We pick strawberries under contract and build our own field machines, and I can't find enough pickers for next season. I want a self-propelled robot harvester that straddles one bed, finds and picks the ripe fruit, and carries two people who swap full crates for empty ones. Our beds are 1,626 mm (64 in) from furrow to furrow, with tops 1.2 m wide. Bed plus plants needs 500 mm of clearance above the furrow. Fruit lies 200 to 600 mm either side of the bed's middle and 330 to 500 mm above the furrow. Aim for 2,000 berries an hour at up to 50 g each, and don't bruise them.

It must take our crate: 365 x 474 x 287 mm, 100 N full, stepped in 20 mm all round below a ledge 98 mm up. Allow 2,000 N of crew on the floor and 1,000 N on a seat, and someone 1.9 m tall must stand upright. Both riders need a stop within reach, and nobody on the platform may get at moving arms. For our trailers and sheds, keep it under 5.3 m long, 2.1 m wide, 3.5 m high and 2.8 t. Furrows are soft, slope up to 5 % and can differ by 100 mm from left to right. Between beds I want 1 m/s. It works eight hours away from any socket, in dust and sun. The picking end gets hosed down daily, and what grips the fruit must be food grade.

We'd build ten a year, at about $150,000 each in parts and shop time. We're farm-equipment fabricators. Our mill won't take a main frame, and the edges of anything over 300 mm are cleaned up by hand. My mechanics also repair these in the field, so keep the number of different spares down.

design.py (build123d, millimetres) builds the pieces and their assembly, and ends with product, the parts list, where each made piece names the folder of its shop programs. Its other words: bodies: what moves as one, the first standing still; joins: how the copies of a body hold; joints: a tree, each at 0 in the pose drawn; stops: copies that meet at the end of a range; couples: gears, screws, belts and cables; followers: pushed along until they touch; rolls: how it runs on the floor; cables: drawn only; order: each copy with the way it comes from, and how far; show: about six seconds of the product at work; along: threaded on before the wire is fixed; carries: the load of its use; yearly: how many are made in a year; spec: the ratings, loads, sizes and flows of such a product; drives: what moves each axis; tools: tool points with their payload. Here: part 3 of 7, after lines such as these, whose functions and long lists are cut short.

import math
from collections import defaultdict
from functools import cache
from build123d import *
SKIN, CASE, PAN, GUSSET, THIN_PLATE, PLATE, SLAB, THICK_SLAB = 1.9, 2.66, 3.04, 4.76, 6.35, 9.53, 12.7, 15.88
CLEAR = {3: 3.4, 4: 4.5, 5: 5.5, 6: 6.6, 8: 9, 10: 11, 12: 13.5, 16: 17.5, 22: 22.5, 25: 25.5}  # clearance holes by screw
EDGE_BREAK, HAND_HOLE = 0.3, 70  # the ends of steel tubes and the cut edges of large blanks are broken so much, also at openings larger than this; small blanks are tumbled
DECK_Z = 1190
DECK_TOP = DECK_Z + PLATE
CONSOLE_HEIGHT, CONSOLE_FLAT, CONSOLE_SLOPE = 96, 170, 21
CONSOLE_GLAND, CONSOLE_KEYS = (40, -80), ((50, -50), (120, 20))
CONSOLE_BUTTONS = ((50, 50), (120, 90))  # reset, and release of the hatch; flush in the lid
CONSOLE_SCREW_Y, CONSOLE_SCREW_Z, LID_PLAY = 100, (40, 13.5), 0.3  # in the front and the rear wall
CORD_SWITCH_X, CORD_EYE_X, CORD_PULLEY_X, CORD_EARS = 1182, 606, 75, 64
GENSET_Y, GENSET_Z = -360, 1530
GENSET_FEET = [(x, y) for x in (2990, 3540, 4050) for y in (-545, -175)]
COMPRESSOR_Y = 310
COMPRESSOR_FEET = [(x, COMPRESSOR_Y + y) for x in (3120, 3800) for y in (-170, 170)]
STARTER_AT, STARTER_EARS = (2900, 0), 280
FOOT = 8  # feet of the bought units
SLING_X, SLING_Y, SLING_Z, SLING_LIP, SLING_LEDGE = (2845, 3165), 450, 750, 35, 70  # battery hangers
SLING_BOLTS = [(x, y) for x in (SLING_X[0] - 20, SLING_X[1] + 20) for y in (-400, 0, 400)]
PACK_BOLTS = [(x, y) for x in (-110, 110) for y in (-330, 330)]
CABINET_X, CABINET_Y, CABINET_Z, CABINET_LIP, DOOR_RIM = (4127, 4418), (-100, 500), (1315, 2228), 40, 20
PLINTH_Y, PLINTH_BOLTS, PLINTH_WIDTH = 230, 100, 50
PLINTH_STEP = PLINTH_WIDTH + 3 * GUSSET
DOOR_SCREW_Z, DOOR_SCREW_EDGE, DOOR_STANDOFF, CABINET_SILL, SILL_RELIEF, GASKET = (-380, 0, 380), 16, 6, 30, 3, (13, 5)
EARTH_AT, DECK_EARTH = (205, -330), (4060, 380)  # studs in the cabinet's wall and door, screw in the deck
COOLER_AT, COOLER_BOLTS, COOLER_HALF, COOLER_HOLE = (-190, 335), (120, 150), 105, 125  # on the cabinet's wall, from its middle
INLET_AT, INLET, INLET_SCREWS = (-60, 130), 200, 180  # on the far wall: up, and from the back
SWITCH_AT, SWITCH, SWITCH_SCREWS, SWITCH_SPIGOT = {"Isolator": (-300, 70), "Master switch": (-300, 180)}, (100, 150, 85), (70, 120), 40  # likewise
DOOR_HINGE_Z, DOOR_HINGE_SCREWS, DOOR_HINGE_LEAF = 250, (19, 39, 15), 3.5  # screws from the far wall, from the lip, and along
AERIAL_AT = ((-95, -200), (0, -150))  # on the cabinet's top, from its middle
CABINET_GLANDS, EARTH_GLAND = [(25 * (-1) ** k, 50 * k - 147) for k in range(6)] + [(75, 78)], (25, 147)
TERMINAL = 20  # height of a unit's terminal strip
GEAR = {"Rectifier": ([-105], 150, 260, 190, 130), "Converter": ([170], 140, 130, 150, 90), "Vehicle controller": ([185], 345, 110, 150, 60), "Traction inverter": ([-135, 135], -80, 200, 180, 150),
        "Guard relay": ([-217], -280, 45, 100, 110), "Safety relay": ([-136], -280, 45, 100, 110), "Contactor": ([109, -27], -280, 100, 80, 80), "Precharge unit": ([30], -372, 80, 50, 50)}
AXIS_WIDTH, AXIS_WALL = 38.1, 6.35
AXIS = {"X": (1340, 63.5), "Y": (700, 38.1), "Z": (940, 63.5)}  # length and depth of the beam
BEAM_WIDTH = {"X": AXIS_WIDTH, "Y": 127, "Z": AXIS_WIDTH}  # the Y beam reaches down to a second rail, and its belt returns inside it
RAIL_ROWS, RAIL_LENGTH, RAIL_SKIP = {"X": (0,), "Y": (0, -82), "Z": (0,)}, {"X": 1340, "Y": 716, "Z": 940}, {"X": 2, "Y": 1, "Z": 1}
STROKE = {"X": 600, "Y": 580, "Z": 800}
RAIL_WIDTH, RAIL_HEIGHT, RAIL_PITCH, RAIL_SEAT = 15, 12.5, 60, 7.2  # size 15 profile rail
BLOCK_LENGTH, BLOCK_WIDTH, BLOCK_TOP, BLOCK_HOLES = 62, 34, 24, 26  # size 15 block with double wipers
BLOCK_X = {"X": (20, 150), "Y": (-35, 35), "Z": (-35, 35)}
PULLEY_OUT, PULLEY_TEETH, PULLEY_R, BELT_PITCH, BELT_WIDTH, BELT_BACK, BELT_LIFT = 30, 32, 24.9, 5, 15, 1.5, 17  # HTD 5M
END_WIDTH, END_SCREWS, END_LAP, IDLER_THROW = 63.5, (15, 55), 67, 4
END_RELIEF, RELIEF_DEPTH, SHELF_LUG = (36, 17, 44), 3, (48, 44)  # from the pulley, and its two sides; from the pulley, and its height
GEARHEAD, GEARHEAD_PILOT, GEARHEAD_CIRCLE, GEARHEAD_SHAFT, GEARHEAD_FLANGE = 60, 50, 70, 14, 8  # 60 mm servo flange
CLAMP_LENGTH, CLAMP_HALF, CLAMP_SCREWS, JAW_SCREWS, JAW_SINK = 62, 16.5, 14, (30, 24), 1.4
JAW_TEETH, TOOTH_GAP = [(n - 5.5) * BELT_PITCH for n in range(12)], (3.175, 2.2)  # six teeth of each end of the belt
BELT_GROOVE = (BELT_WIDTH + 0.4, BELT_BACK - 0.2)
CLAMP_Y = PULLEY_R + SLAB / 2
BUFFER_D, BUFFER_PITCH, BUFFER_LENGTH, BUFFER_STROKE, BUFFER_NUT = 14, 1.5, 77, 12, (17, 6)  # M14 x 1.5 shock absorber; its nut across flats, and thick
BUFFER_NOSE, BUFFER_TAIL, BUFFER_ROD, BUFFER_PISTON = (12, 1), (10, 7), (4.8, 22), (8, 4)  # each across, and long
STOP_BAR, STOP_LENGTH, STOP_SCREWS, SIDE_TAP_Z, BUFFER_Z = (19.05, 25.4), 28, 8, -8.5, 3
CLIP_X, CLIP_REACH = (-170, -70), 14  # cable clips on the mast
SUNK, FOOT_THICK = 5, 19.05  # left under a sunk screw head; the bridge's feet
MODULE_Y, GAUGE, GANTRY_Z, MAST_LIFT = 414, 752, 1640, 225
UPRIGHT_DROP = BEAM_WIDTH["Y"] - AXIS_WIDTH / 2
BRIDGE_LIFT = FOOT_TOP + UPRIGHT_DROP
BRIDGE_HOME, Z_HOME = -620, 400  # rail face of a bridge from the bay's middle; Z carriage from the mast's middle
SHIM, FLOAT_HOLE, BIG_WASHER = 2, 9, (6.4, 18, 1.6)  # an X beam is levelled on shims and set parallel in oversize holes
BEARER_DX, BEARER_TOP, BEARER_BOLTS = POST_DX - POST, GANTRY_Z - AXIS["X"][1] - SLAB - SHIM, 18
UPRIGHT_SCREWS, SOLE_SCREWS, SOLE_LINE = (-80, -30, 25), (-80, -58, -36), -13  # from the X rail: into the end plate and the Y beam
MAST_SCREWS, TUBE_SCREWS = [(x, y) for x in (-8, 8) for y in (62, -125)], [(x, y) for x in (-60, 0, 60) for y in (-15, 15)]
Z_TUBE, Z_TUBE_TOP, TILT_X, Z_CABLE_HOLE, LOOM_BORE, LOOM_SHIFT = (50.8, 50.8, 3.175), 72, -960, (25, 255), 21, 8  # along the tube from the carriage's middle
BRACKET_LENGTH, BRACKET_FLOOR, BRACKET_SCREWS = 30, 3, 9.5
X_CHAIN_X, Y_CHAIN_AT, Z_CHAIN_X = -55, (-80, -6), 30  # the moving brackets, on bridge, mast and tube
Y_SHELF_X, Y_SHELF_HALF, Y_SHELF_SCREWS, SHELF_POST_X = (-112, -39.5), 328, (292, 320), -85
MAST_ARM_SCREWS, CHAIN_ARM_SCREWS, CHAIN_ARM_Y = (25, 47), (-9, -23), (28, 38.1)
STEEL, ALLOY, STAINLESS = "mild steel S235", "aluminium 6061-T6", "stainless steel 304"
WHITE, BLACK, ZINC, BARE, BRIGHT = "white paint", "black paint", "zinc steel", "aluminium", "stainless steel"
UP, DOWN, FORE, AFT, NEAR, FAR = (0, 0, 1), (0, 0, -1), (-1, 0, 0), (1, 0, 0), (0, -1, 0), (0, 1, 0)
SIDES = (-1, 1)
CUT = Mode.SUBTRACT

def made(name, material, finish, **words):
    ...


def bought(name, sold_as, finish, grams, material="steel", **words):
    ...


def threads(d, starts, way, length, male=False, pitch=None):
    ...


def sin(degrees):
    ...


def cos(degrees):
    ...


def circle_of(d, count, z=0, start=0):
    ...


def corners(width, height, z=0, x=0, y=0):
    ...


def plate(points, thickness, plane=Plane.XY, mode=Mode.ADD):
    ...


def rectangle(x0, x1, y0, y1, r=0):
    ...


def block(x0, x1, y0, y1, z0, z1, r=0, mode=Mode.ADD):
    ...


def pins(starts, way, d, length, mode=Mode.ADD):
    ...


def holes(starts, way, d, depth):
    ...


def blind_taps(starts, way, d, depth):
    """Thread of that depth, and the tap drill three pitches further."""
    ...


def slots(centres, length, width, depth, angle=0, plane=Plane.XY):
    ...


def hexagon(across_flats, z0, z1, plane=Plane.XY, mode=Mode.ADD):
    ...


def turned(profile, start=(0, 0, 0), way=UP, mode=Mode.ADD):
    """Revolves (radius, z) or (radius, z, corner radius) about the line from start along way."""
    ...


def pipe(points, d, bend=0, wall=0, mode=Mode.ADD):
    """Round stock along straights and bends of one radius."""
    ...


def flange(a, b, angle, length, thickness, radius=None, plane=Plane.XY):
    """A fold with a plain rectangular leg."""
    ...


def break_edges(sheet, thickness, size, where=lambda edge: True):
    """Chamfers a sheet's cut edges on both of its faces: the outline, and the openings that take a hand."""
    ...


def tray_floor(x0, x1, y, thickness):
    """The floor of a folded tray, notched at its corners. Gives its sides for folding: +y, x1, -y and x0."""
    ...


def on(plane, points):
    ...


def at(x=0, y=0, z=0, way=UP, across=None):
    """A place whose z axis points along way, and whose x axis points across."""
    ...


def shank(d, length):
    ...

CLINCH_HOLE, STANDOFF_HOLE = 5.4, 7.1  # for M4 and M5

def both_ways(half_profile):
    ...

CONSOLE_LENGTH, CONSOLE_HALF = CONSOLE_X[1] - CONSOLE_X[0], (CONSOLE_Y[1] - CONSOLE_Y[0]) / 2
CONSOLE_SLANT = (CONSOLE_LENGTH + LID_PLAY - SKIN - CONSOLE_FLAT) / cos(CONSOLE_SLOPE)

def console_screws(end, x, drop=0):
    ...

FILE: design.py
@made("Console lid", STEEL, WHITE)
def make_console_lid(broken=EDGE_BREAK):
    """It lies on the tray's sides and is screwed to both its ends."""
    y = CONSOLE_HALF
    with BuildPart() as lid:
        plate(rectangle(2 * SKIN, CONSOLE_FLAT, -y, y), SKIN)
        flange((2 * SKIN, -y), (2 * SKIN, y), -90, CONSOLE_HEIGHT - 2 * SKIN - 4, SKIN)
        slope = flange((CONSOLE_FLAT, y), (CONSOLE_FLAT, -y), -CONSOLE_SLOPE, CONSOLE_SLANT, SKIN)
        flange((-y, CONSOLE_SLANT), (y, CONSOLE_SLANT), CONSOLE_SLOPE - 90, 20, SKIN, plane=slope)
        holes([(*p, 0) for p in CONSOLE_KEYS + CONSOLE_BUTTONS], UP, CLEAR[22], SKIN)
        holes(on(slope, [(0, CONSOLE_SLANT / 2)]), slope.z_dir, CLEAR[22], SKIN)
        holes(console_screws(0, 0, CONSOLE_HEIGHT - SKIN) + console_screws(1, CONSOLE_LENGTH + LID_PLAY, CONSOLE_HEIGHT - SKIN), AFT, CLEAR[4], SKIN)
        break_edges(lid, SKIN, broken)
    return lid.part


PANEL_THREAD = threads(22, [(0, 0, -14)], UP, 14, True, 1.5)


def panel_stem(length=14):
    return [(11, 0), (11, -14), (9, -14), (9, -length - 1), (0, -length - 1)]


@bought("Panel nut", "lock nut M22 x 1.5", "black plastic", 4, "PA6", threads=threads(22, [(0, 0, 0)], UP, 6, pitch=1.5))
def make_panel_nut():
    with BuildPart() as nut:
        hexagon(27, 0, 6)
        holes([(0, 0, 0)], UP, 22, 6)
    return nut.part


@bought("Stop button", "emergency stop button 22 mm, two NC contacts 24 V", "#d0281e plastic", 70, "PA6", threads=PANEL_THREAD)
def make_stop_button():
    with BuildPart() as button:
        turned([(0, 36), (21, 34, 8), (21, 22), (12, 20), (12, 10), (16, 10), (16, 0), *panel_stem(40)])
    return button.part


@bought("Key switch", "key switch 22 mm, off, on and start, 24 V", "black plastic", 60, "PA6", threads=PANEL_THREAD)
def make_key_switch():
    with BuildPart() as switch:
        turned([(0, 14), (13, 14), (15, 0), *panel_stem(40)])
        block(-9, 9, -1.5, 1.5, 14, 38, 1)
    return switch.part


@bought("Push button", "flush push button 22 mm with lamp, one NO contact 24 V, IP66", "#2a5db0 plastic", 40, "PA6", threads=PANEL_THREAD)
def make_push_button():
    with BuildPart() as button:
        turned([(0, 2), (10, 2), (10, 3), (13, 3), (14.5, 0), *panel_stem(40)])
    return button.part


@bought("Joystick", "Hall joystick 22 mm mount, two axes, 24 V CAN", "black rubber", 160, "PA6", threads=PANEL_THREAD)
def make_joystick():
    with BuildPart() as stick:
        turned([(0, 78), (12, 76, 6), (10, 52), (6, 44), (18, 22), (24, 8), (52, 8, 3), (52, 0), *panel_stem(30)])
        with Locations(at(0, 36, 42, FAR)):
            Torus(38, 1.5)  # wire guard
    return stick.part


@bought("Cable gland", "cable gland M25 x 1.5 with strain relief, clamps 11 to 17", "black plastic", 18, "PA6", threads=threads(25, [(0, 0, -12)], UP, 12, True, 1.5))
def make_cable_gland():
    with BuildPart() as gland:
        turned([(0, -12), (12.5, -12), (12.5, 0), (14, 0), (14, 20), (11, 26), (0, 26)])
        hexagon(29, 0, 6)
        holes([(0, 0, -12)], UP, 17, 38)
    return gland.part


@bought("Gland nut", "lock nut M25 x 1.5", "black plastic", 5, "PA6", threads=threads(25, [(0, 0, 0)], UP, 6, pitch=1.5))
def make_gland_nut():
    with BuildPart() as nut:
        hexagon(32, 0, 6)
        holes([(0, 0, 0)], UP, 25, 6)
    return nut.part


@bought("Pull switch", "pull-cord emergency stop switch, two NC contacts 24 V", "#c8404a paint", 450, "zinc")
def make_pull_switch():
    with BuildPart() as switch:
        block(-28, 28, -24, 24, 0, 40, 6)
        block(-9, 9, -CORD_EARS / 2 - 7, CORD_EARS / 2 + 7, 0, 5, 3)
        turned([(0, 0), (14, 0), (13, 18), (7, 24), (7, 52), (0, 52)], (-28, -8, 20), FORE)
        block(-25, 25, -21, 21, 40, 42, 4)  # cover
        pins(corners(40, 32, 42), UP, 6, 1.5)
        pins([(28, 0, 20)], AFT, 18, 22)
        holes([(0, k * CORD_EARS / 2, 0) for k in SIDES], UP, CLEAR[5], 5)
    return switch.part


@bought("Cord eye", "eye bolt M6", "blackened steel", 50, threads=threads(6, [(0, 0, -10)], UP, 10, True))
def make_cord_eye():
    with BuildPart() as eye:
        turned([(0, 6), (10, 6), (10, 0), *shank(6, 10)])
        with Locations(at(z=19, way=AFT)):
            Torus(12, 4)
    return eye.part

@bought("Cord anchor", "pull-cord anchor with tension spring", ZINC, 220)
def make_cord_anchor():
    with BuildPart() as anchor:
        block(-22, 22, -105, 12, 0, 4, 5)
        turned([(0, 4), (24, 4), (24, 8), (17, 14), (24, 20), (24, 24), (0, 24)], (0, -52, 0))
        pins([(0, -92, 4)], UP, 26, 20)
        holes([(k * 12, 0, 0) for k in SIDES], UP, CLEAR[5], 4)
    return anchor.part


@bought("Work lamp", "LED work lamp 24 V 27 W with bracket", "black paint", 550, "aluminium")
def make_work_lamp():
    with BuildPart() as lamp:
        block(-65, 12, -14, 14, 0, 4, 3)
        turned([(0, -42), (30, -40, 14), (43, 0), (43, 18), (0, 18)], (48, 0, 0), (0, sin(35), cos(35)))
        holes([(-z, 0, 0) for z in (20, 50)], UP, CLEAR[6], 4)
    return lamp.part


@bought("Work lamp lens", "LED work lamp 24 V 27 W with bracket", "white plastic", 30, "PC")
def make_work_lamp_lens():
    with BuildPart() as lens:
        turned([(0, 18), (39, 18), (34, 24), (0, 27)], (48, 0, 0), (0, sin(35), cos(35)))
    return lens.part


# ---------------------------------------------------------------- generating set and compressor
GENSET = "open diesel generating set 25 kW 31 kVA 240 V three-phase on rubber mounts, with breakers, residual-current trip, base tank, radiator and silencer"
GENSET_CENTRE = Vector(0, GENSET_Y, GENSET_Z)
GENSET_BASE_TOP = 1385


def on_crank(x, y=0, z=0):
    return tuple(GENSET_CENTRE + Vector(x, y, z))


@bought("Genset base", GENSET, "#15151a paint", 110000)
def make_genset_base():
    with BuildPart() as base:
        plate([(2930, DECK_TOP), (4110, DECK_TOP), (4135, 1300), (4135, GENSET_BASE_TOP), (2840, GENSET_BASE_TOP), (2840, 1290)], 310, Plane.XZ.offset(-GENSET_Y - 155))
        block(2940, 4100, GENSET_Y - 205, GENSET_Y + 205, DECK_TOP, DECK_TOP + FOOT, 10)
        block(3025, 3215, GENSET_Y - 250, GENSET_Y - 150, 1225, 1305, 6)
        pins([(x, GENSET_Y - 238, 1305) for x in (3045, 3120, 3195)], UP, 12, 5)
        pins([(2890, GENSET_Y + 90, GENSET_BASE_TOP)], UP, 60, 25)
        holes([(*p, DECK_TOP) for p in GENSET_FEET], UP, CLEAR[8], FOOT)
    return base.part


@bought("Generator", GENSET, "#20222a paint", 120000)
def make_generator():
    with BuildPart() as generator:
        turned([(0, 2850), (105, 2850, 15), (125, 2930), (135, 2930), (135, 3240), (142, 3240), (142, 3400), (0, 3400)], on_crank(0), AFT)
        block(3000, 3220, GENSET_Y - 120, GENSET_Y + 120, GENSET_BASE_TOP, GENSET_Z - 60)
        block(2927, 3154, GENSET_Y - 245, GENSET_Y + 30, 1450, 1680, 6)
        block(2922, 3159, GENSET_Y - 250, GENSET_Y + 35, 1680, 1688, 8)
        block(3025, 3055, GENSET_Y - 253, GENSET_Y - 240, 1530, 1600)
        pins([(x, GENSET_Y - 245, z) for x in (2945, 3136) for z in (1468, 1662)], NEAR, 10, 3)
        pins([(x, GENSET_Y - 245, z) for x in (3031, 3049) for z in (1512, 1618)], NEAR, 8, 3)
        for x in range(3262, 3390, 24):
            turned([(132, x), (143, x), (143, x + 12), (132, x + 12)], on_crank(0), AFT, CUT)
    return generator.part


@bought("Engine", GENSET, "#17171b paint", 205000, "cast iron")
def make_engine():
    with BuildPart() as engine:
        turned([(0, 3400), (144, 3400), (144, 3450), (110, 3480), (0, 3480)], on_crank(0), AFT)
        plate([(-100, -145), (100, -145), (135, -70), (135, 30), (100, 90), (100, 190), (-100, 190), (-100, 90), (-135, 30), (-135, -70)], 380, Plane(on_crank(3470), FAR, AFT))
        block(3465, 3855, GENSET_Y - 108, GENSET_Y + 108, 1720, 1775, 12)
        plate([(-75, 245), (75, 245), (65, 290, 20), (-65, 290, 20)], 340, Plane(on_crank(3490), FAR, AFT))
        pins([on_crank(3790, 0, 290)], UP, 44, 18)
        for x in range(3505, 3830, 80):  # ribs and injectors
            block(x - 6, x + 6, GENSET_Y - 145, GENSET_Y - 90, 1470, 1700)
            pins([on_crank(x + 30, -92, 240)], UP, 18, 42)
        block(3590, 3790, GENSET_Y - 205, GENSET_Y - 95, 1590, 1690, 14)  # injection pump
        pins([on_crank(3600 + 50 * k, -175, 160) for k in range(1, 4)], UP, 16, 30)
        turned([(0, 0), (46, 0), (46, 105, 12), (0, 105)], on_crank(3537, -130, -30), NEAR)  # oil filter
        turned([(0, 0), (52, 0), (52, 170, 12), (0, 170)], on_crank(3480, 175, -20), AFT)  # starter
        turned([(0, 0), (62, 0, 14), (62, 130, 14), (0, 130)], on_crank(3740, 145, 130), AFT)  # alternator
        block(3700, 3810, GENSET_Y - 235, GENSET_Y - 130, GENSET_BASE_TOP, 1450, 8)  # mount
        block(3850, 3885, GENSET_Y - 115, GENSET_Y + 115, 1440, 1760, 12)  # timing case
        pins([on_crank(3885, 0, -30), on_crank(3885, 0, 130)], AFT, 130, 30)
        pins([on_crank(3885, 0, 130)], AFT, 50, 55)
        pins([on_crank(3500, 120, 215)], AFT, 56, 300)  # exhaust manifold
        turned([(0, 0), (62, 0, 18), (62, 130), (66, 130), (66, 150), (40, 170), (0, 170)], on_crank(3215, -150, 275), AFT)  # air cleaner
        pipe([on_crank(3380, -150, 262), on_crank(3640, -150, 255), on_crank(3640, -60, 225)], 52, 45)
        for x, z, r in ((3240, 275, 64), (3285, 275, 64), (3392, 262, 28.5), (3566, 257, 28.5)):  # bands and hose clamps
            turned([(0, 0), (r, 0), (r, 10), (0, 10)], on_crank(x, -150, z), AFT)
            pins([on_crank(x + 5, -152 - r, z - 9)], UP, 9, 18)
    return engine.part


@bought("Engine fittings", GENSET, ZINC, 900)
def make_engine_fittings():
    """Fuel filter, fuel lines and the bolts of the mount."""
    with BuildPart() as fittings:
        turned([(0, 0), (20, 0, 6), (20, 45), (26, 45), (26, 60), (0, 66)], (3503, GENSET_Y - 215, 1555))
        pipe([(3503, GENSET_Y - 215, 1610), (3503, GENSET_Y - 215, 1655), (3600, GENSET_Y - 215, 1655), (3752, GENSET_Y - 241, 1560), (3752, GENSET_Y - 241, 1420)], 9, 25)
        block(3715, 3795, GENSET_Y - 240, GENSET_Y - 235, 1412, 1424)
        pins([(x, GENSET_Y - 235, z) for x in (3718, 3792) for z in (1404, 1432)], NEAR, 22, 12)
        add(make_engine(), mode=CUT)
    return fittings.part


@bought("Radiator", GENSET, "#24221f paint", 26000, "aluminium")
def make_radiator():
    with BuildPart() as radiator:
        block(4050, 4125, GENSET_Y - 255, GENSET_Y + 225, GENSET_BASE_TOP, 1890, 6)
        plate([(-255, 355), (225, 355), (200, 402, 15), (-230, 402, 15)], 75, Plane(on_crank(4050), FAR, AFT))
        block(3985, 4050, GENSET_Y - 248, GENSET_Y + 218, 1440, 1880, 8)
        for z in range(1450, 1850, 30):
            block(4119, 4126, GENSET_Y - 225, GENSET_Y + 195, z, z + 14, mode=CUT)
        for x in (3945, 3965):  # fan guard
            turned([(210, x - 4), (220, x - 4), (220, x + 4), (210, x + 4)], on_crank(0, 0, 130), AFT)
        pins([on_crank(3945, y, z + 130) for y, z, _ in circle_of(430, 12, start=15)], AFT, 6.5, 42)
        turned([(0, 3940), (45, 3940), (45, 3955), (190, 3962), (190, 3970), (45, 3975), (45, 3985), (0, 3985)], on_crank(0, 0, 130), AFT)  # fan
        pins([(3998, GENSET_Y - 248, z) for z in (1480, 1670, 1860)], NEAR, 18, 8)
        pins([(4096, GENSET_Y - 255, z) for z in (1455, 1590, 1725, 1850)], NEAR, 11, 4)
    return radiator.part


@bought("Radiator hose", GENSET, "#2c2c30 rubber", 900, "rubber")
def make_radiator_hose():
    with BuildPart() as hose:
        pipe([(3885, GENSET_Y - 120, 1660), (3885, GENSET_Y - 250, 1660), (3812, GENSET_Y - 268, 1600), (3912, GENSET_Y - 268, 1388), (4035, GENSET_Y - 268, 1412), (4070, GENSET_Y - 200, 1412)], 46, 36)
        add([make_engine(), make_radiator(), make_genset_base()], mode=CUT)
    return hose.part


@bought("Top hose", GENSET, "#2c2c30 rubber", 400, "rubber")
def make_top_hose():
    with BuildPart() as hose:
        pipe([on_crank(3872, -60, 230), on_crank(3872, -60, 330), on_crank(3925, -60, 378), on_crank(4050, -60, 378)], 34, 45)
    return hose.part


@bought("Silencer", GENSET, "#2b2927 paint", 14000)
def make_silencer():
    y, z = GENSET_Y - 100, 2065
    with BuildPart() as silencer:
        turned([(0, 4030), (108, 4030), (108, 4020), (118, 4020), (118, 4034), (115, 4034), (115, 4486), (118, 4486), (118, 4500), (108, 4500), (108, 4492), (26, 4492), (26, 4585), (22, 4585), (22, 4500), (0, 4500)], (0, y, z), AFT)
        pipe([on_crank(3595, 120, 215), (3595, GENSET_Y + 120, 1995), (3720, y, 1995), (4035, y, 1995)], 44, 55)
        turned([(0, 0), (36, 20), (36, 50), (0, 70)], (3745, y, 1995), AFT)
        block(4065, 4110, y - 60, y + 60, 1932, 1975)
        add(make_engine(), mode=CUT)
    return silencer.part


COMPRESSOR = "oil-free piston compressor 240 V 3.7 kW on a 110 l receiver, 0.8 MPa, with pressure switch, safety valve, filter and drain"
RECEIVER_Z, PUMP_AT, PUMP_MOTOR_AT, BELT_PLANE_Y = 1560, (3235, 1914), (3625, 1905), COMPRESSOR_Y - 160
PUMP_DECK_Z, GAUGE_AT = RECEIVER_Z + 215, (3075, COMPRESSOR_Y - 190, 1735)


@bought("Air receiver", COMPRESSOR, "#23252c paint", 62000)
def make_air_receiver():
    with BuildPart() as receiver:
        turned([(0, 2990), (195, 3030, 110), (195, 3870, 110), (0, 3910)], (0, COMPRESSOR_Y, RECEIVER_Z), AFT)
        for x in sorted({p[0] for p in COMPRESSOR_FEET}):  # feet
            plate([(-140, DECK_TOP), (140, DECK_TOP), (110, RECEIVER_Z - 130), (-110, RECEIVER_Z - 130)], 40, Plane((x - 20, COMPRESSOR_Y, 0), FAR, AFT))
            block(x - 30, x + 30, COMPRESSOR_Y - 195, COMPRESSOR_Y + 195, DECK_TOP, DECK_TOP + FOOT, 6)
        block(3080, 3790, COMPRESSOR_Y - 115, COMPRESSOR_Y + 115, RECEIVER_Z + 130, PUMP_DECK_Z, 8)
        pins([GAUGE_AT], FAR, 44, 90)
        holes([(*p, DECK_TOP) for p in COMPRESSOR_FEET], UP, CLEAR[8], FOOT)
    return receiver.part


@bought("Air gauge", COMPRESSOR, "white plastic", 10, "PC")
def make_air_gauge():
    with BuildPart() as gauge:
        turned([(0, 0), (20, 0), (20, 6), (17, 6), (17, 3), (3, 3), (3, 6), (0, 6)], GAUGE_AT, NEAR)
    return gauge.part


@bought("Air pump", COMPRESSOR, "#16161a paint", 42000, "cast iron")
def make_air_pump():
    x, z = PUMP_AT
    with BuildPart() as pump:
        block(x - 105, x + 135, COMPRESSOR_Y - 95, COMPRESSOR_Y + 95, PUMP_DECK_Z, 2000, 25)
        block(x - 85, x + 135, COMPRESSOR_Y - 65, COMPRESSOR_Y + 65, 2000, 2130, 30)
        for fin in range(2010, 2120, 18):
            block(x - 100, x + 150, COMPRESSOR_Y - 80, COMPRESSOR_Y + 80, fin, fin + 8, 35)
        block(x - 112, x + 160, COMPRESSOR_Y - 82, COMPRESSOR_Y + 82, 2125, 2176, 25)
        turned([(150, -20), (178, -20), (178, 20), (150, 20)], (x, BELT_PLANE_Y, z), FAR)
        pins([(x, BELT_PLANE_Y - 25, z)], FAR, 64, 100)
        pins([(x, BELT_PLANE_Y - 25, z)], NEAR, 40, 4)
        hexagon(24, 0, 14, Plane((x, BELT_PLANE_Y - 25, z), AFT, NEAR))
        pins([(x + dx, COMPRESSOR_Y - 82, 2145) for dx in (-80, 20, 120)], NEAR, 14, 6)
        for k in range(8):
            plate([(20, -16), (156, -10), (156, 10), (20, 16)], 16, Plane((x, BELT_PLANE_Y + 8, z), (cos(45 * k), 0, sin(45 * k)), NEAR))
    return pump.part


@bought("Pump motor", COMPRESSOR, "#4a4648 paint", 30000)
def make_pump_motor():
    x, z = PUMP_MOTOR_AT
    with BuildPart() as motor:
        turned([(0, 0), (73, 0), (73, 40), (15, 40), (15, 60), (100, 60, 25), (100, 360, 25), (0, 360)], (x, BELT_PLANE_Y - 20, z), FAR)
        block(x - 85, x + 85, COMPRESSOR_Y - 80, COMPRESSOR_Y + 100, PUMP_DECK_Z, z - 40)
        pins([(x + k * 40, COMPRESSOR_Y - 90, z + 105) for k in SIDES], FAR, 50, 130)
    return motor.part


@bought("Pump belt", COMPRESSOR, "black rubber", 300, "rubber")
def make_pump_belt():
    with BuildPart() as belt:
        for grow, mode in ((9, Mode.ADD), (0, CUT)):
            (x0, z0), (x1, z1) = PUMP_AT, PUMP_MOTOR_AT
            heading, spread = math.degrees(math.atan2(z1 - z0, x1 - x0)), math.degrees(math.acos((178 - 73) / math.dist(PUMP_AT, PUMP_MOTOR_AT)))
            big, small = ([(x + (r + grow) * cos(heading + a), z + (r + grow) * sin(heading + a)) for a in angles] for (x, z), r, angles in ((PUMP_AT, 178, (spread, 180, -spread)), (PUMP_MOTOR_AT, 73, (-spread, 0, spread))))
            with BuildSketch(Plane.XZ.offset(-BELT_PLANE_Y - 8)):
                with BuildLine():
                    ThreePointArc(*big)
                    Line(big[2], small[0])
                    ThreePointArc(*small)
                    Line(small[2], big[0])
                make_face()
            extrude(amount=16, dir=NEAR, mode=mode)
    return belt.part


@bought("Belt guard", COMPRESSOR, "#1c2530 paint", 2600)
def make_belt_guard():
    (x0, x1), (z0, z1), y = (2992, 3790), (1700, 2167), BELT_PLANE_Y - 50
    with BuildPart() as guard:
        with Locations(*[((x0 + x1) / 2, y, z) for z in (z0, 1800, 1895, 1990, 2080, z1)]):
            Box(x1 - x0, 3, 3)
        with Locations(*[(x0 + (x1 - x0) * k / 32, y + 1, (z0 + z1) / 2) for k in range(1, 32)]):
            Box(2, 2, z1 - z0)
        for x in (x0, x1 - 14):
            block(x, x + 14, y - 4, y + 12, z0 - 4, z1 + 4)
        block(x1 - 14, x1, y, COMPRESSOR_Y - 115, PUMP_DECK_Z - 24, PUMP_DECK_Z - 4)
    return guard.part


@bought("Starter battery", "lead-acid battery 12 V 60 Ah with hold-down feet, terminal covers and a 300 A terminal fuse", "black plastic", 16000, "PP")
def make_starter_battery():
    with BuildPart() as battery:
        block(-65, 65, -120, 120, 0, 175, 6)
        block(-20, 20, -STARTER_EARS / 2 - 14, STARTER_EARS / 2 + 14, 0, FOOT, 5)
        pins([(-35, k * 90, 175) for k in SIDES], UP, 17, 18)
        block(-48, 0, -102, -78, 175, 184, 3)
        holes([(0, k * STARTER_EARS / 2, 0) for k in SIDES], UP, CLEAR[8], FOOT)
    return battery.part


@made("Battery hanger", STEEL, BLACK)
def make_battery_hanger(broken=EDGE_BREAK):
    """A Z section; two of them carry the pack under the deck."""
    half, wall = (SLING_X[1] - SLING_X[0]) / 2 - 2 * PAN, DECK_Z - SLING_Z - 4 * PAN
    with BuildPart() as hanger:
        plate(rectangle(half - SLING_LEDGE, half, -SLING_Y, SLING_Y), PAN)
        leg = flange((half, SLING_Y), (half, -SLING_Y), 90, wall, PAN)
        flange((-SLING_Y, wall), (SLING_Y, wall), -90, SLING_LIP - PAN, PAN, plane=leg)
        for k in SIDES:
            plate(rectangle(*sorted((k * 70, k * 330)), 215, wall - 50, 25), PAN, leg, CUT)
        holes([(x - sum(SLING_X) / 2, y, DECK_Z - SLING_Z) for x, y in SLING_BOLTS], DOWN, CLEAR[8], PAN)
        holes([(*p, 0) for p in PACK_BOLTS], UP, CLEAR[8], PAN)
        break_edges(hanger, PAN, broken)
    return hanger.part


@made("Battery brace", STEEL, BLACK)
def make_battery_brace(broken=EDGE_BREAK):
    """Closes each end of the two hangers, so that the pack cannot sway."""
    half, height = (SLING_X[1] - SLING_X[0]) / 2, DECK_Z - SLING_Z - 2 * PAN
    with BuildPart() as brace:
        plate(rectangle(-half, half, 0, height, 6), PAN)
        break_edges(brace, PAN, broken)
    return brace.part


@bought("Buffer battery", "LiFePO4 pack 48 V 100 Ah with protection board, fuse and thermistors", "#101014 paint", 52000, threads=threads(8, [(*p, 0) for p in PACK_BOLTS], UP, 18))
def make_buffer_battery():
    with BuildPart() as pack:
        block(-148, 148, 10 - SLING_Y, SLING_Y - 10, 0, 200, 8)
        pins([(k * 60, SLING_Y - 170, 200) for k in SIDES], UP, 24, 16)
        holes([(*p, 0) for p in PACK_BOLTS], UP, 8, 18)
    return pack.part


# ---------------------------------------------------------------- control cabinet
CABINET_HALF, CABINET_TALL, CABINET_DEEP = (CABINET_Y[1] - CABINET_Y[0]) / 2, (CABINET_Z[1] - CABINET_Z[0]) / 2 - CASE, CABINET_X[1] - CABINET_X[0]
GEAR_AT = [(name, x, z) for name, (places, z, *_) in GEAR.items() for x in places]
DOOR_SCREWS = [(k * (CABINET_HALF - DOOR_SCREW_EDGE), z) for k in SIDES for z in DOOR_SCREW_Z]
DOOR_Z = CABINET_DEEP - CASE + DOOR_STANDOFF  # the standoffs leave the gasket two thirds of its height


def on_far_wall(up, deep, across=0, tall=0, inset=0):
    """A point on the far wall, or the corners of a pattern about it."""
    return sorted({(CABINET_HALF - inset, up + j * tall / 2, deep + k * across / 2) for j in SIDES for k in SIDES})


HINGE_HEIGHTS = [j * DOOR_HINGE_Z + k * DOOR_HINGE_SCREWS[2] for j in SIDES for k in SIDES]
WALL_CLINCH = [(CABINET_HALF, y, CABINET_DEEP - DOOR_HINGE_SCREWS[1]) for y in HINGE_HEIGHTS]
DOOR_CLINCH = [(CABINET_HALF - DOOR_HINGE_SCREWS[0], y) for y in HINGE_HEIGHTS]


def gear_ears(name, x=0, y=0, z=0):
    return [(x + k * (GEAR[name][2] / 2 + 9), y, z) for k in SIDES]


@made("Cabinet body", STEEL, WHITE)
def make_cabinet_body(broken=EDGE_BREAK):
    half, tall, side = CABINET_HALF - 2 * CASE, CABINET_TALL, CABINET_DEEP - 4 * CASE
    with BuildPart() as body:
        plate(rectangle(-half, half, -tall, tall), CASE)
        for k in SIDES:
            wall = flange((k * half, k * tall), (k * half, -k * tall), 90, side, CASE)
            flange((-tall, side), (tall, side), 90, CABINET_LIP - 2 * CASE, CASE, plane=wall)
        holes([(*p, CABINET_DEEP) for p in DOOR_SCREWS], DOWN, STANDOFF_HOLE, CASE)
        holes([(*EARTH_AT, 0)], UP, 6, CASE)
        holes([p for name, x, y in GEAR_AT for p in gear_ears(name, x, y)], UP, 5, CASE)
        holes(corners(*COOLER_BOLTS, 0, *COOLER_AT), UP, CLEAR[6], CASE)
        holes([(*COOLER_AT, 0)], UP, COOLER_HOLE, CASE)  # air to the fan
        plate(rectangle(*[INLET_AT[0] + k * (INLET / 2 - 25) for k in SIDES], *[INLET_AT[1] + k * (INLET / 2 - 25) for k in SIDES], 5), CASE, Plane.YZ.offset(CABINET_HALF - CASE), CUT)
        holes(on_far_wall(*INLET_AT, INLET_SCREWS, INLET_SCREWS), FORE, CLEAR[4], CASE)
        holes(WALL_CLINCH, FORE, CLINCH_HOLE, CASE)
        for spot in SWITCH_AT.values():
            holes(on_far_wall(*spot), FORE, SWITCH_SPIGOT + 0.5, CASE)
            holes(on_far_wall(*spot, *SWITCH_SCREWS), FORE, CLEAR[4], CASE)
        break_edges(body, CASE, broken)
    return body.part


def cabinet_end(angle):
    """A sill for the gasket is folded in between the body's lips; its reliefs are welded shut."""
    x, y, r = CABINET_DEEP / 2, CABINET_HALF, 2 * CASE
    fold_x, sill = x - r, y - CABINET_LIP - LID_PLAY
    side = [(fold_x, sill), (fold_x - SILL_RELIEF, sill), (fold_x - SILL_RELIEF, sill + SILL_RELIEF), (x, sill + SILL_RELIEF), (x, y, r), (-x, y, r)]
    plate([*side, *[(p[0], -p[1], *p[2:]) for p in reversed(side)]], CASE)
    flange((fold_x, sill), (fold_x, -sill), angle, CABINET_SILL - CASE, CASE)


@made("Cabinet top", STEEL, WHITE)
def make_cabinet_top(broken=EDGE_BREAK):
    with BuildPart() as top:
        cabinet_end(-90)
        holes([(*p, 0) for p in AERIAL_AT], UP, CLEAR[22], CASE)
        break_edges(top, CASE, broken)
    return top.part


@made("Cabinet bottom", STEEL, WHITE)
def make_cabinet_bottom(broken=EDGE_BREAK):
    with BuildPart() as bottom:
        cabinet_end(90)
        holes(corners(2 * PLINTH_BOLTS, 2 * PLINTH_Y), UP, CLEAR[8], CASE)
        holes([(*p, 0) for p in CABINET_GLANDS], UP, CLEAR[25], CASE)
        holes([(*EARTH_GLAND, 0)], UP, 12.4, CASE)
        break_edges(bottom, CASE, broken)
    return bottom.part


@bought("Door gasket", "self-adhesive closed-cell EPDM foam strip 13 x 5, 2.9 m", "black rubber", 30, "foam")
def make_door_gasket():
    x, y = CABINET_HALF - CABINET_LIP + 3, CABINET_TALL - CABINET_SILL + 3
    with BuildPart() as gasket:
        block(-x - GASKET[0], x + GASKET[0], -y - GASKET[0], y + GASKET[0], 0, GASKET[1])
        block(-x, x, -y, y, 0, GASKET[1], mode=CUT)
    return gasket.part


LUG, LUG_TAIL = 1.5, (22, 0, 4)


@bought("Earth lug", "tinned copper ring lug M6 for 6 mm2", ZINC, 4, "copper")
def make_earth_lug():
    with BuildPart() as lug:
        block(-6, 14, -6, 6, 0, LUG, 4)
        pins([LUG_TAIL], FORE, 7, 10)
        holes([(0, 0, 0)], UP, CLEAR[6], LUG)
    return lug.part


@made("Cabinet door", STEEL, WHITE)
def make_cabinet_door(broken=EDGE_BREAK):
    x, y = CABINET_HALF + 1, CABINET_TALL + CASE + 1
    with BuildPart() as door:
        for a, b in tray_floor(-x, x, y, SKIN):
            flange(a, b, -90, DOOR_RIM - 2 * SKIN, SKIN)
        holes([(*p, 0) for p in DOOR_SCREWS], UP, CLEAR[5], SKIN)
        holes([(*EARTH_AT, 0)], UP, 6, SKIN)
        holes([(*p, 0) for p in DOOR_CLINCH], UP, CLINCH_HOLE, SKIN)
        break_edges(door, SKIN, broken)
    return door.part


@bought("Door hinge", "corner hinge for a cabinet door, stainless, 50 wide", BRIGHT, 110, "stainless steel")
def make_door_hinge():
    """On the far wall, with its pin at the edge of the door's rim. Both leaves are drawn as one"""
    t, rim, face, wall_screw = DOOR_HINGE_LEAF, 1 + 2 * SKIN, DOOR_Z + SKIN - CABINET_DEEP, -DOOR_HINGE_SCREWS[1]
    pin, tip = (rim + 5, face - DOOR_RIM - 4), -DOOR_HINGE_SCREWS[0] - 10
    with BuildPart() as hinge:
        plate([(0, wall_screw - 10), (t, wall_screw - 10), (t, pin[1] - 8), pin, (rim + t, pin[1] + 4), (rim + t, face + t, t), (tip, face + t), (tip, face), (rim, face), (rim, pin[1] + 1), (0, pin[1] - 4)], 50, Plane.XZ.offset(-25))
        pins([(pin[0], -25, pin[1])], FAR, 10, 50)
        holes([(0, k * DOOR_HINGE_SCREWS[2], wall_screw) for k in SIDES], AFT, CLEAR[4], t)
        holes([(-DOOR_HINGE_SCREWS[0], k * DOOR_HINGE_SCREWS[2], face) for k in SIDES], UP, CLEAR[4], t)
    return hinge.part


@made("Cabinet plinth", STEEL, BLACK)
def make_cabinet_plinth(broken=EDGE_BREAK):
    """A Z section, so that both rows of screws are driven from above."""
    half, web = PLINTH_BOLTS + 25, CABINET_Z[0] - DECK_TOP - 4 * GUSSET
    with BuildPart() as plinth:
        plate(rectangle(-half, half, -PLINTH_WIDTH / 2, PLINTH_WIDTH / 2), GUSSET)
        upright = flange((-half, PLINTH_WIDTH / 2), (half, PLINTH_WIDTH / 2), 90, web, GUSSET)
        flange((-half, web), (half, web), -90, PLINTH_WIDTH, GUSSET, plane=upright)
        holes([(k * PLINTH_BOLTS, 0, 0) for k in SIDES], UP, CLEAR[6], GUSSET)
        holes([(k * PLINTH_BOLTS, PLINTH_STEP, CABINET_Z[0] - DECK_TOP) for k in SIDES], DOWN, CLEAR[8], GUSSET)
        break_edges(plinth, GUSSET, broken)
    return plinth.part


def cabinet_unit(name, fins=False, strips=(-1,)):
    """A boxed unit with two ears, and a terminal strip along its lower edge or along both."""
    _, _, width, height, depth = GEAR[name]
    with BuildPart() as unit:
        block(-width / 2, width / 2, -height / 2, height / 2, 0, depth, 4)
        block(-width / 2 - 17, width / 2 + 17, -12, 12, 0, 5.5, 3)
        for k in strips:
            block(-width / 2 + 4, width / 2 - 4, *sorted((k * height / 2, k * (height / 2 + TERMINAL))), depth - 35, depth - 15)
        for x in range(-int(width / 2) + 20, int(width / 2) - 15, 20) if fins else ():
            block(x - 5, x + 5, -height / 2, height / 2, depth - 12, depth, mode=CUT)
        holes(gear_ears(name), UP, CLEAR[5], 6)
    return unit.part


@bought("Rectifier", "rectifier and charger 240 V AC to 48 V DC 5 kW, fused, with 63 A through terminals", BARE, 8000, "aluminium")
def make_rectifier():
    return cabinet_unit("Rectifier", True)


@bought("Converter", "DC converter 48 V to 24 V 50 A, fused, with remote on and off", BARE, 2200, "aluminium")
def make_converter():
    return cabinet_unit("Converter", True)


@bought("Traction inverter", "traction inverter 240 V 4 kW, fused, with safe torque off, braking resistor, brake output and encoder input", "dark grey paint", 3200, "aluminium")
def make_traction_inverter():
    return cabinet_unit("Traction inverter", True)


@bought("Vehicle controller", "vehicle controller 24 V with CAN, Ethernet, tilt sensor and lamp outputs", "black plastic", 900, "PBT")
def make_vehicle_controller():
    return cabinet_unit("Vehicle controller")


@bought("Safety relay", "two-channel safety relay 24 V with monitored manual reset and feedback loop", "#f0c814 plastic", 350, "PC")
def make_safety_relay():
    return cabinet_unit("Safety relay", strips=SIDES)


@bought("Guard relay", "two-channel safety relay 24 V for a locked guard, with monitored manual reset, feedback loop and delayed lock release", "#f0c814 plastic", 350, "PC")
def make_guard_relay():
    return cabinet_unit("Guard relay", strips=SIDES)


@bought("Contactor", "DC contactor 48 V 200 A with mirror contact, coil 24 V, with covered busbars and fuses", "black plastic", 1000, "PBT")
def make_contactor():
    return cabinet_unit("Contactor", strips=SIDES)


@bought("Precharge unit", "precharge unit 48 V: resistor 10 ohm 100 W, force-guided relay with coil 24 V, and a contact that closes at 95 % of the supply", BARE, 300, "aluminium")
def make_precharge_unit():
    return cabinet_unit("Precharge unit")


SWITCH_THREADS = threads(4, corners(*SWITCH_SCREWS), UP, 10)


def wall_switch(glands, d):
    """Its spigot lines the hole in the cabinet's wall."""
    width, height, depth = SWITCH
    with BuildPart() as switch:
        block(-width / 2, width / 2, -height / 2, height / 2, 0, depth, 6)
        pins([(0, 0, depth)], UP, 64, 10)
        block(-7, 7, -34, 34, depth + 10, depth + 30, 5)
        pins([(x, -height / 2, depth / 2) for x in glands], NEAR, d, 30)
        pins([(0, 0, 0)], DOWN, SWITCH_SPIGOT, 8)
        holes([(0, 0, -8)], UP, SWITCH_SPIGOT - 6, 20)
        holes(corners(*SWITCH_SCREWS), UP, 4, 10)
    return switch.part


@bought("Isolator", "lockable three-pole isolator 80 A in an IP65 case, with gland M40", "light grey plastic", 800, "PC", threads=SWITCH_THREADS)
def make_isolator():
    return wall_switch([0], 48)


@bought("Master switch", "lockable two-pole battery switch 48 V 200 A in an IP65 case, with two glands M25", "#c0281e plastic", 900, "PC", threads=SWITCH_THREADS)
def make_master_switch():
    return wall_switch([-22, 22], 29)


@bought("Air inlet", "louvred inlet filter 200 x 200, IP55", "light grey plastic", 400, "ABS", threads=threads(4, corners(INLET_SCREWS, INLET_SCREWS), UP, 10))
def make_air_inlet():
    half = INLET / 2
    with BuildPart() as inlet:
        block(-half, half, -half, half, 0, 24, 8)
        for y in range(-70, 71, 20):
            block(25 - half, half - 25, y - 6, y + 6, 0, 24, mode=CUT)
        holes(corners(INLET_SCREWS, INLET_SCREWS), UP, 4, 10)
    return inlet.part


COOLER = "exhaust fan 48 V 45 W 300 m3/h with thermostat, rain hood and filter"  # carries 800 W away at a rise of 8 K


@bought("Cooler", COOLER, "#2c2e30 paint", 4000, threads=threads(6, corners(*COOLER_BOLTS), UP, 14))
def make_cooler():
    with BuildPart() as cooler:
        block(-COOLER_HALF, COOLER_HALF, -100, 100, 0, 255, 5)
        block(COOLER_HALF - 25, COOLER_HALF, -85, 55, 80, 210, mode=CUT)
        for y in range(-70, 71, 20):
            block(25 - COOLER_HALF, COOLER_HALF - 25, y - 5, y + 5, 249, 255, mode=CUT)
        holes(corners(*COOLER_BOLTS), UP, 6, 14)
        holes([(0, 0, 0)], UP, COOLER_HOLE, 195)
        block(0, COOLER_HALF, -50, 50, 90, 195, mode=CUT)
        pins([(0, 0, 0)], UP, 50, 38)  # the fan's motor on two struts
        block(-COOLER_HOLE / 2 - 1, COOLER_HOLE / 2 + 1, -3, 3, 0, 6)
    return cooler.part


@bought("Cooler filter", COOLER, "light grey paint", 300)
def make_cooler_filter():
    with BuildPart() as mat:
        block(COOLER_HALF - 25, COOLER_HALF - 5, -85, 55, 80, 210)
    return mat.part


@bought("GNSS aerial", "GNSS receiver with aerial, 24 V", "dark grey plastic", 400, "ASA", threads=PANEL_THREAD)
def make_gnss_aerial():
    with BuildPart() as aerial:
        turned([(0, 92), (16, 92, 4), (16, 66), (32, 66, 5), (32, 8), (20, 0), *panel_stem()])
        pipe([(-24, 0, 20), (-70, 0, 4)], 6)
    return aerial.part


@bought("Radio aerial", "Wi-Fi whip aerial with stud mount", "black plastic", 90, "ASA", threads=PANEL_THREAD)
def make_radio_aerial():
    with BuildPart() as aerial:
        turned([(0, 12), (20, 12, 4), (20, 0), *panel_stem()])
        pipe([(0, 0, 10), (0, 0, 40), (52, 0, 92)], 8, 12)
    return aerial.part


# ---------------------------------------------------------------- belt axes
def rail_holes(axis, z=0, every=1, rows=(0,)):
    count = (RAIL_LENGTH[axis] - 20) // RAIL_PITCH + 1
    return [((k - (count - 1) / 2) * RAIL_PITCH, y, z) for y in rows for k in range(0, count, every)]


def rail_screws(axis, z=0):
    return rail_holes(axis, z, RAIL_SKIP[axis], RAIL_ROWS[axis])


def block_holes(axis, z=0):
    return [p for y in RAIL_ROWS[axis] for x in BLOCK_X[axis] for p in corners(BLOCK_HOLES, BLOCK_HOLES, z, x, y)]


def clamp_holes(axis, z=0, side=1):
    return [(sum(BLOCK_X[axis]) / 2 + k * CLAMP_SCREWS, side * CLAMP_Y, z) for k in SIDES]


def stop_places(axis):
    """At each end of the stroke the belt clamp has pushed a buffer's plunger home, and meets its nose."""
    start = {"X": BRIDGE_HOME, "Y": -STROKE["Y"] / 2, "Z": Z_HOME - STROKE["Z"]}[axis] + sum(BLOCK_X[axis]) / 2
    reach = (CLAMP_LENGTH + STOP_LENGTH) / 2 + BUFFER_NOSE[1]
    return start - reach, start + STROKE[axis] + reach


def stop_screws(places, y):
    return [(x + k * STOP_SCREWS, y, SIDE_TAP_Z) for x in places for k in SIDES]


def bracket_holes(x=0, y=0, z=0):
    return [(x, y + k * BRACKET_SCREWS, z) for k in SIDES]


CLIP_HOLES = [(x, -AXIS_WIDTH / 2, SIDE_TAP_Z) for x in CLIP_X]
Z_CHAIN_SEAT = Z_HOME - STROKE["Z"] / 2 + Z_CHAIN_X  # a chain's fixed end lies at the middle of its moving end's way
X_CHAIN_SEAT = BRIDGE_HOME + STROKE["X"] / 2 + X_CHAIN_X


@made("Stop block", ALLOY, BARE)
def make_stop_block():
    with BuildPart() as stop:
        block(-STOP_LENGTH / 2, STOP_LENGTH / 2, 0, STOP_BAR[0], -STOP_BAR[1] / 2, STOP_BAR[1] / 2)
        holes(stop_screws([0], 0), FAR, CLEAR[4], STOP_BAR[0])
        holes([(-STOP_LENGTH / 2, STOP_BAR[0] / 2, BUFFER_Z)], AFT, BUFFER_D, STOP_LENGTH)
    return stop.part


ABSORBER = "self-compensating hydraulic shock absorber M14 x 1.5, 12 stroke, 30 J, with return spring and positive stop"


@bought("Buffer", ABSORBER, "blackened steel", 55, threads=threads(BUFFER_D, [(0, 0, -BUFFER_NOSE[1])], DOWN, BUFFER_LENGTH - BUFFER_NOSE[1] - BUFFER_TAIL[1], True, BUFFER_PITCH))
def make_buffer():
    r, nose, tail = BUFFER_D / 2, BUFFER_NOSE[0] / 2, BUFFER_TAIL[1] - BUFFER_LENGTH
    with BuildPart() as buffer:
        turned([(0, 0), (nose, 0), (r, -BUFFER_NOSE[1]), (r, tail), (0, tail)])
        hexagon(BUFFER_TAIL[0], -BUFFER_LENGTH, tail)
        holes([(0, 0, 0)], DOWN, BUFFER_ROD[0] + 0.06, BUFFER_ROD[1])
        holes([(0, 0, BUFFER_STROKE - BUFFER_ROD[1])], DOWN, BUFFER_PISTON[0] + 0.06, BUFFER_STROKE + BUFFER_PISTON[1])
    return buffer.part


@bought("Buffer plunger", ABSORBER, "steel", 5)
def make_buffer_plunger():
    with BuildPart() as plunger:
        pins([(0, 0, 0)], DOWN, *BUFFER_ROD)
        pins([(0, 0, -BUFFER_ROD[1])], DOWN, *BUFFER_PISTON)
    return plunger.part


@bought("Buffer nut", "shock absorber lock nut M14 x 1.5, 17 across flats", ZINC, 5, threads=threads(BUFFER_D, [(0, 0, 0)], UP, BUFFER_NUT[1], pitch=BUFFER_PITCH))
def make_buffer_nut():
    with BuildPart() as nut:
        hexagon(BUFFER_NUT[0], 0, BUFFER_NUT[1])
        holes([(0, 0, 0)], UP, BUFFER_D, BUFFER_NUT[1])
    return nut.part


@bought("Cable clip", "stand-off clip for 7.5 mm cable, with M4 stud", ZINC, 8, threads=threads(4, [(0, 0, -6)], UP, 6, True))
def make_cable_clip():
    with BuildPart() as clip:
        turned([(0, CLIP_REACH), (4, CLIP_REACH), (4, 0), *shank(4, 6)])
        pins([(-5, 0, CLIP_REACH)], AFT, 11.5, 10)
        holes([(-5, 0, CLIP_REACH)], AFT, 7.7, 10)
    return clip.part

def axis_beam(axis):
    (length, depth), top, wall = AXIS[axis], AXIS_WIDTH / 2, AXIS_WALL
    bottom = top - BEAM_WIDTH[axis]
    with BuildPart() as beam:
        block(-length / 2, length / 2, bottom, top, -depth, 0)
        block(-length / 2, length / 2, bottom + wall, top - wall, wall - depth, -wall, mode=CUT)
        holes(rail_screws(axis), DOWN, 4, wall)
        holes(stop_screws(stop_places(axis), top), NEAR, 4, wall)
        holes([(k * (length / 2 - x), y, -depth) for k in SIDES for x in END_SCREWS for y in RAIL_ROWS[axis]], UP, 5, wall)
        if axis == "Y":
            holes([(k * (GAUGE / 2 + x), bottom, SOLE_LINE) for k in SIDES for x in SOLE_SCREWS], FAR, 6, wall)
        if axis == "Z":
            holes(CLIP_HOLES + [(Z_CHAIN_SEAT, bottom, z) for z in CHAIN_ARM_SCREWS], FAR, 4, wall)
            holes([(BRIDGE_LIFT - MAST_LIFT + up, across, -depth) for across, up in MAST_SCREWS] + [(Y_CHAIN_TOP - MAST_LIFT - drop, 0, -depth) for drop in MAST_ARM_SCREWS], UP, 5, wall)
    return beam.part


@made("X beam", ALLOY, BARE)
def make_x_beam():
    return axis_beam("X")


@made("Y beam", ALLOY, BARE)
def make_y_beam():
    return axis_beam("Y")


@made("Z mast", ALLOY, BARE)
def make_z_mast():
    return axis_beam("Z")


def rail_section(play=0):
    half, waist, top = RAIL_WIDTH / 2 + play, RAIL_WIDTH / 2 - 2 + play, RAIL_HEIGHT + play
    side = [(half, 0), (half, 4), (waist, 6), (waist, 8), (half, 10 - play), (half, top - 1), (half - 1, top)]
    return side + [(-y, z) for y, z in reversed(side)]


@cache
def make_rail(axis):
    length = RAIL_LENGTH[axis]
    with BuildPart() as rail:
        plate(rail_section(), length, Plane.YZ.offset(-length / 2))
        holes(rail_holes(axis), UP, CLEAR[4], RAIL_HEIGHT)
        holes(rail_holes(axis, RAIL_SEAT), UP, 7.5, RAIL_HEIGHT)
    return rail.part


@bought("Guide block", "profile rail block size 15 with double wipers, 62 long", "steel", 150, threads=threads(4, corners(BLOCK_HOLES, BLOCK_HOLES, BLOCK_TOP), DOWN, 7))
def make_guide_block():
    with BuildPart() as guide:
        block(-20, 20, -BLOCK_WIDTH / 2, BLOCK_WIDTH / 2, 4.5, BLOCK_TOP)
        block(-BLOCK_LENGTH / 2, BLOCK_LENGTH / 2, 0.5 - BLOCK_WIDTH / 2, BLOCK_WIDTH / 2 - 0.5, 4.5, BLOCK_TOP - 1, 2)
        plate(rail_section(0.03), BLOCK_LENGTH, Plane.YZ.offset(-BLOCK_LENGTH / 2), CUT)
        holes(corners(BLOCK_HOLES, BLOCK_HOLES, BLOCK_TOP), DOWN, 4, 7)
    return guide.part


BEARER_HOLE_X = AXIS["X"][0] / 2 + PULLEY_OUT - BEARER_DX
Y_PULLEY = AXIS["Y"][0] / 2 + PULLEY_OUT
UPRIGHT_X = [Y_PULLEY - GAUGE / 2 - y for y in UPRIGHT_SCREWS]


def end_screws(axis, motor, z=0):
    return [(PULLEY_OUT + x, y if motor else -y, z) for x in END_SCREWS for y in RAIL_ROWS[axis]]


def clamp_relief(motor):
    """The outline of the recess through which the belt clamp runs over an end plate."""
    start, *sides = END_RELIEF
    return rectangle(start, PULLEY_OUT + END_LAP + 15, *sorted(y if motor else -y for y in sides), 7)


def end_plate(axis, motor, relieved=True):
    """Carries a pulley beyond the beam's end, about whose axis it is built. On X it reaches to the bearer; on Y down to the bridge's foot, and up to the chain shelf."""
    half, down, (lug_x, lug) = END_WIDTH / 2, -1 if motor else 1, SHELF_LUG
    x0, x1 = BEARER_HOLE_X - 17 if axis == "X" else -half, PULLEY_OUT + END_LAP
    upright = [(x0, UPRIGHT_DROP), (x1, UPRIGHT_DROP), (x1, -half - lug), (lug_x, -half - lug), (lug_x, -half, 10), (x0, -half)]
    with BuildPart() as end:
        plate([(x, down * y, *r) for x, y, *r in upright] if axis == "Y" else rectangle(x0, x1, -half, half), SLAB)
        holes(end_screws(axis, motor), UP, CLEAR[5], SLAB)
        if motor:
            holes([(0, 0, 0)], UP, GEARHEAD_PILOT, SLAB)
            holes(circle_of(GEARHEAD_CIRCLE, 4, start=45), UP, 5, SLAB)
        else:
            holes([(0, IDLER_THROW, 0)], UP, 8, SLAB)
        if axis == "X":
            holes([(BEARER_HOLE_X, k * BEARER_BOLTS, 0) for k in SIDES], UP, FLOAT_HOLE, SLAB)
        elif relieved:
            plate(clamp_relief(motor), RELIEF_DEPTH, Plane.XY.offset(SLAB - RELIEF_DEPTH), CUT)
        if axis == "Y":
            blind_taps([(x, down * UPRIGHT_DROP, SLAB / 2) for x in UPRIGHT_X], (0, -down, 0), 6, 13)
            blind_taps([(Y_PULLEY - y, -down * (half + lug), SLAB / 2) for y in Y_SHELF_SCREWS], (0, down, 0), 4, 10)
            block(0, 70, down * 42, down * 64, 0, SLAB, 8, CUT)
    return end.part


@made("X motor plate", ALLOY, BARE)
def make_x_motor_plate():
    return end_plate("X", True)


@made("X idler plate", ALLOY, BARE)
def make_x_idler_plate():
    return end_plate("X", False)


@made("Y motor plate", ALLOY, BARE)
def make_y_motor_plate():
    return end_plate("Y", True)


@made("Y idler plate", ALLOY, BARE)
def make_y_idler_plate():
    return end_plate("Y", False)


@made("Z motor plate", ALLOY, BARE)
def make_z_motor_plate():
    return end_plate("Z", True)


@made("Z idler plate", ALLOY, BARE)
def make_z_idler_plate():
    return end_plate("Z", False)


@bought("Shim", "laminated shim 2 mm, peeled to suit, 34 x 63.5", BRIGHT, 30, "stainless steel")
def make_shim():
    with BuildPart() as shim:
        block(-17, 17, -END_WIDTH / 2, END_WIDTH / 2, 0, SHIM)
        holes([(0, k * BEARER_BOLTS, 0) for k in SIDES], UP, FLOAT_HOLE, SHIM)
    return shim.part


@bought("Large washer", "large washer M6 to ISO 7093", ZINC, 3)
def make_large_washer():
    with BuildPart() as washer:
        turned(rectangle(BIG_WASHER[0] / 2, BIG_WASHER[1] / 2, 0, BIG_WASHER[2]))
    return washer.part


FOOT_SCREWS = [(-AXIS["Y"][1] - SLAB / 2, y) for y in UPRIGHT_SCREWS] + [(SOLE_LINE, y) for y in SOLE_SCREWS]  # two rows, so that the joint does not hinge


@made("Bridge foot", ALLOY, BARE)
def make_bridge_foot():
    """Rides on two X blocks; +y is outward, and it is turned over for the other end of the bridge"""
    with BuildPart() as foot:
        plate([(-58, -92, 5), (-2, -92, 5), (-2, -66, 12), (26, -40, 12), (172, -40, 5), (172, 22, 5), (-12, 22, 12), (-28, 34, 5), (-58, 34, 5)], FOOT_THICK)
        holes(block_holes("X") + clamp_holes("X", side=-1), UP, CLEAR[4], FOOT_THICK)
        holes([(*p, 0) for p in FOOT_SCREWS], UP, CLEAR[6], FOOT_THICK)
    return foot.part


def sunk_holes(points, thickness):
    holes(points, UP, CLEAR[4], thickness)
    holes([(x, y, SUNK) for x, y, _ in points], UP, 8, thickness)


@made("Y carriage", ALLOY, BARE)
def make_y_carriage():
    """Spans both Y rails; +x is up"""
    with BuildPart() as carriage:
        plate(both_ways([(72, 22, 6), (24, 57, 6), (-103, 57, 6), (-103, 22, 10), (-135, 22, 6)]), SLAB)
        sunk_holes([(up, across, 0) for across, up, _ in block_holes("Y") + clamp_holes("Y")], SLAB)
        holes([(up, across, 0) for across, up in MAST_SCREWS], UP, CLEAR[5], SLAB)
    return carriage.part


@made("Z carriage", ALLOY, BARE)
def make_z_carriage():
    half = Z_TUBE[0] / 2
    with BuildPart() as carriage:
        plate([(-68, -half, 5), (68, -half, 5), (68, half, 5), (24, 39, 6), (-24, 39, 6), (-68, half, 5)], PLATE)
        sunk_holes(block_holes("Z") + clamp_holes("Z"), PLATE)
        holes([(*p, 0) for p in TUBE_SCREWS], UP, 5, PLATE)
    return carriage.part


def belt_clamp(axis):
    """Hangs from the carriage; its groove presses the belt's two ends into the teeth of the jaw."""
    top = BLOCK_TOP + AXIS[axis][1] - BELT_LIFT
    with BuildPart() as clamp:
        block(-CLAMP_LENGTH / 2, CLAMP_LENGTH / 2, -CLAMP_HALF, top, 0, SLAB)
        block(-CLAMP_LENGTH / 2, CLAMP_LENGTH / 2, -BELT_GROOVE[0] / 2, BELT_GROOVE[0] / 2, 0, BELT_GROOVE[1], mode=CUT)
        holes(corners(*JAW_SCREWS), UP, CLEAR[4], SLAB)
        holes(corners(*JAW_SCREWS, SLAB), DOWN, 7.5, JAW_SINK)
        blind_taps([(k * CLAMP_SCREWS, top, SLAB / 2) for k in SIDES], NEAR, 4, 13)
    return clamp.part


@made("Long clamp", ALLOY, BARE)
def make_long_clamp():
    return belt_clamp("X")


@made("Short clamp", ALLOY, BARE)
def make_short_clamp():
    return belt_clamp("Y")


@cache
def jaw_blank():
    with BuildPart() as blank:
        plate(rectangle(-CLAMP_LENGTH / 2, CLAMP_LENGTH / 2, -CLAMP_HALF, CLAMP_HALF), GUSSET)
        holes(corners(*JAW_SCREWS), UP, 4, GUSSET)
    return blank.part


@made("Belt jaw", STAINLESS, BRIGHT)
def make_belt_jaw():
    width, depth = TOOTH_GAP
    with BuildPart() as jaw:
        add(jaw_blank())
        slots([(x, 0) for x in JAW_TEETH], BELT_GROOVE[0] + width, width, depth, 90, Plane.XY.offset(GUSSET - depth))
    return jaw.part


AXIS_DRIVE = "servo 48 V 400 W with driver, absolute encoder and brake, on a right-angle planetary gearbox 5:1"
SERVO_Z, KEY = -60, 5


@bought("Gearhead", AXIS_DRIVE, BARE, 1150, "aluminium")
def make_gearhead():
    half = GEARHEAD / 2
    with BuildPart() as gearhead:
        block(-half, half, -half, half, -GEARHEAD_FLANGE, 0, 4)
        turned([(0, SERVO_Z - half), (28, SERVO_Z - half, 4), (28, 0), (GEARHEAD_PILOT / 2 - 0.02, 0), (GEARHEAD_PILOT / 2 - 0.02, 3), (0, 3)])
        pins([(0, 0, SERVO_Z)], AFT, 40, 44)
        plate(rectangle(-half, half, SERVO_Z - half, SERVO_Z + half, 6), 18, Plane.YZ.offset(44))
        holes(circle_of(GEARHEAD_CIRCLE, 4, start=45), DOWN, CLEAR[5], GEARHEAD_FLANGE)
        holes([(0, 0, 3)], DOWN, GEARHEAD_SHAFT + 0.05, 33)
    return gearhead.part


@bought("Servo motor", AXIS_DRIVE, "black paint", 1700, "aluminium")
def make_servo_motor():
    half = GEARHEAD / 2
    with BuildPart() as motor:
        plate(rectangle(-half, half, SERVO_Z - half, SERVO_Z + half, 9), 100, Plane.YZ.offset(62))
        plate(rectangle(1 - half, half - 1, SERVO_Z - half + 1, SERVO_Z + half - 1, 4), 42, Plane.YZ.offset(162))
        pins([(204, k * 14, SERVO_Z) for k in SIDES], AFT, 15, 12)
    return motor.part


@bought("Gearhead shaft", AXIS_DRIVE, "steel", 120)
def make_gearhead_shaft():
    with BuildPart() as shaft:
        turned([(0, -30), (GEARHEAD_SHAFT / 2, -30), (GEARHEAD_SHAFT / 2, 39.5), (GEARHEAD_SHAFT / 2 - 0.5, 40), (0, 40)])
        block(4, GEARHEAD_SHAFT / 2 + 2, -KEY / 2, KEY / 2, 16, 38)
    return shaft.part


PULLEY_HUB, PULLEY_SCREW_Z = 15, 4.5


def toothed_wheel():
    low, high = BELT_LIFT - BELT_WIDTH / 2 - 0.5, BELT_LIFT + BELT_WIDTH / 2 + 0.5
    pins([(0, 0, low)], UP, 2 * PULLEY_R, high - low)
    holes(circle_of(2 * PULLEY_R - 1.2, PULLEY_TEETH, low), UP, 3.1, high - low)
    pins([(0, 0, low - 1), (0, 0, high)], UP, 2 * PULLEY_R + 6, 1)


@bought("Drive pulley", "timing pulley HTD 5M 32 teeth 15 wide, bore 14 with keyway", BARE, 110, "aluminium", threads=threads(4, [(-PULLEY_HUB, 0, PULLEY_SCREW_Z)], AFT, 8))
def make_drive_pulley():
    with BuildPart() as pulley:
        toothed_wheel()
        pins([(0, 0, 1)], UP, 2 * PULLEY_HUB, 8)
        holes([(0, 0, 0)], UP, GEARHEAD_SHAFT + 0.02, 30)
        block(0, GEARHEAD_SHAFT / 2 + 2.3, -KEY / 2 - 0.01, KEY / 2 + 0.01, 0, 30, mode=CUT)
        holes([(0, 0, PULLEY_SCREW_Z)], FORE, 4, 20)
    return pulley.part


IDLER, IDLER_TOP = "tensioning idler HTD 5M 32 teeth 15 wide on two sealed ball bearings and an eccentric sleeve, bore 8, throw 4", 32


@bought("Idler pulley", IDLER, BARE, 90, "aluminium")
def make_idler_pulley():
    with BuildPart() as pulley:
        toothed_wheel()
        holes([(0, 0, 0)], UP, 22.05, 30)
    return pulley.part
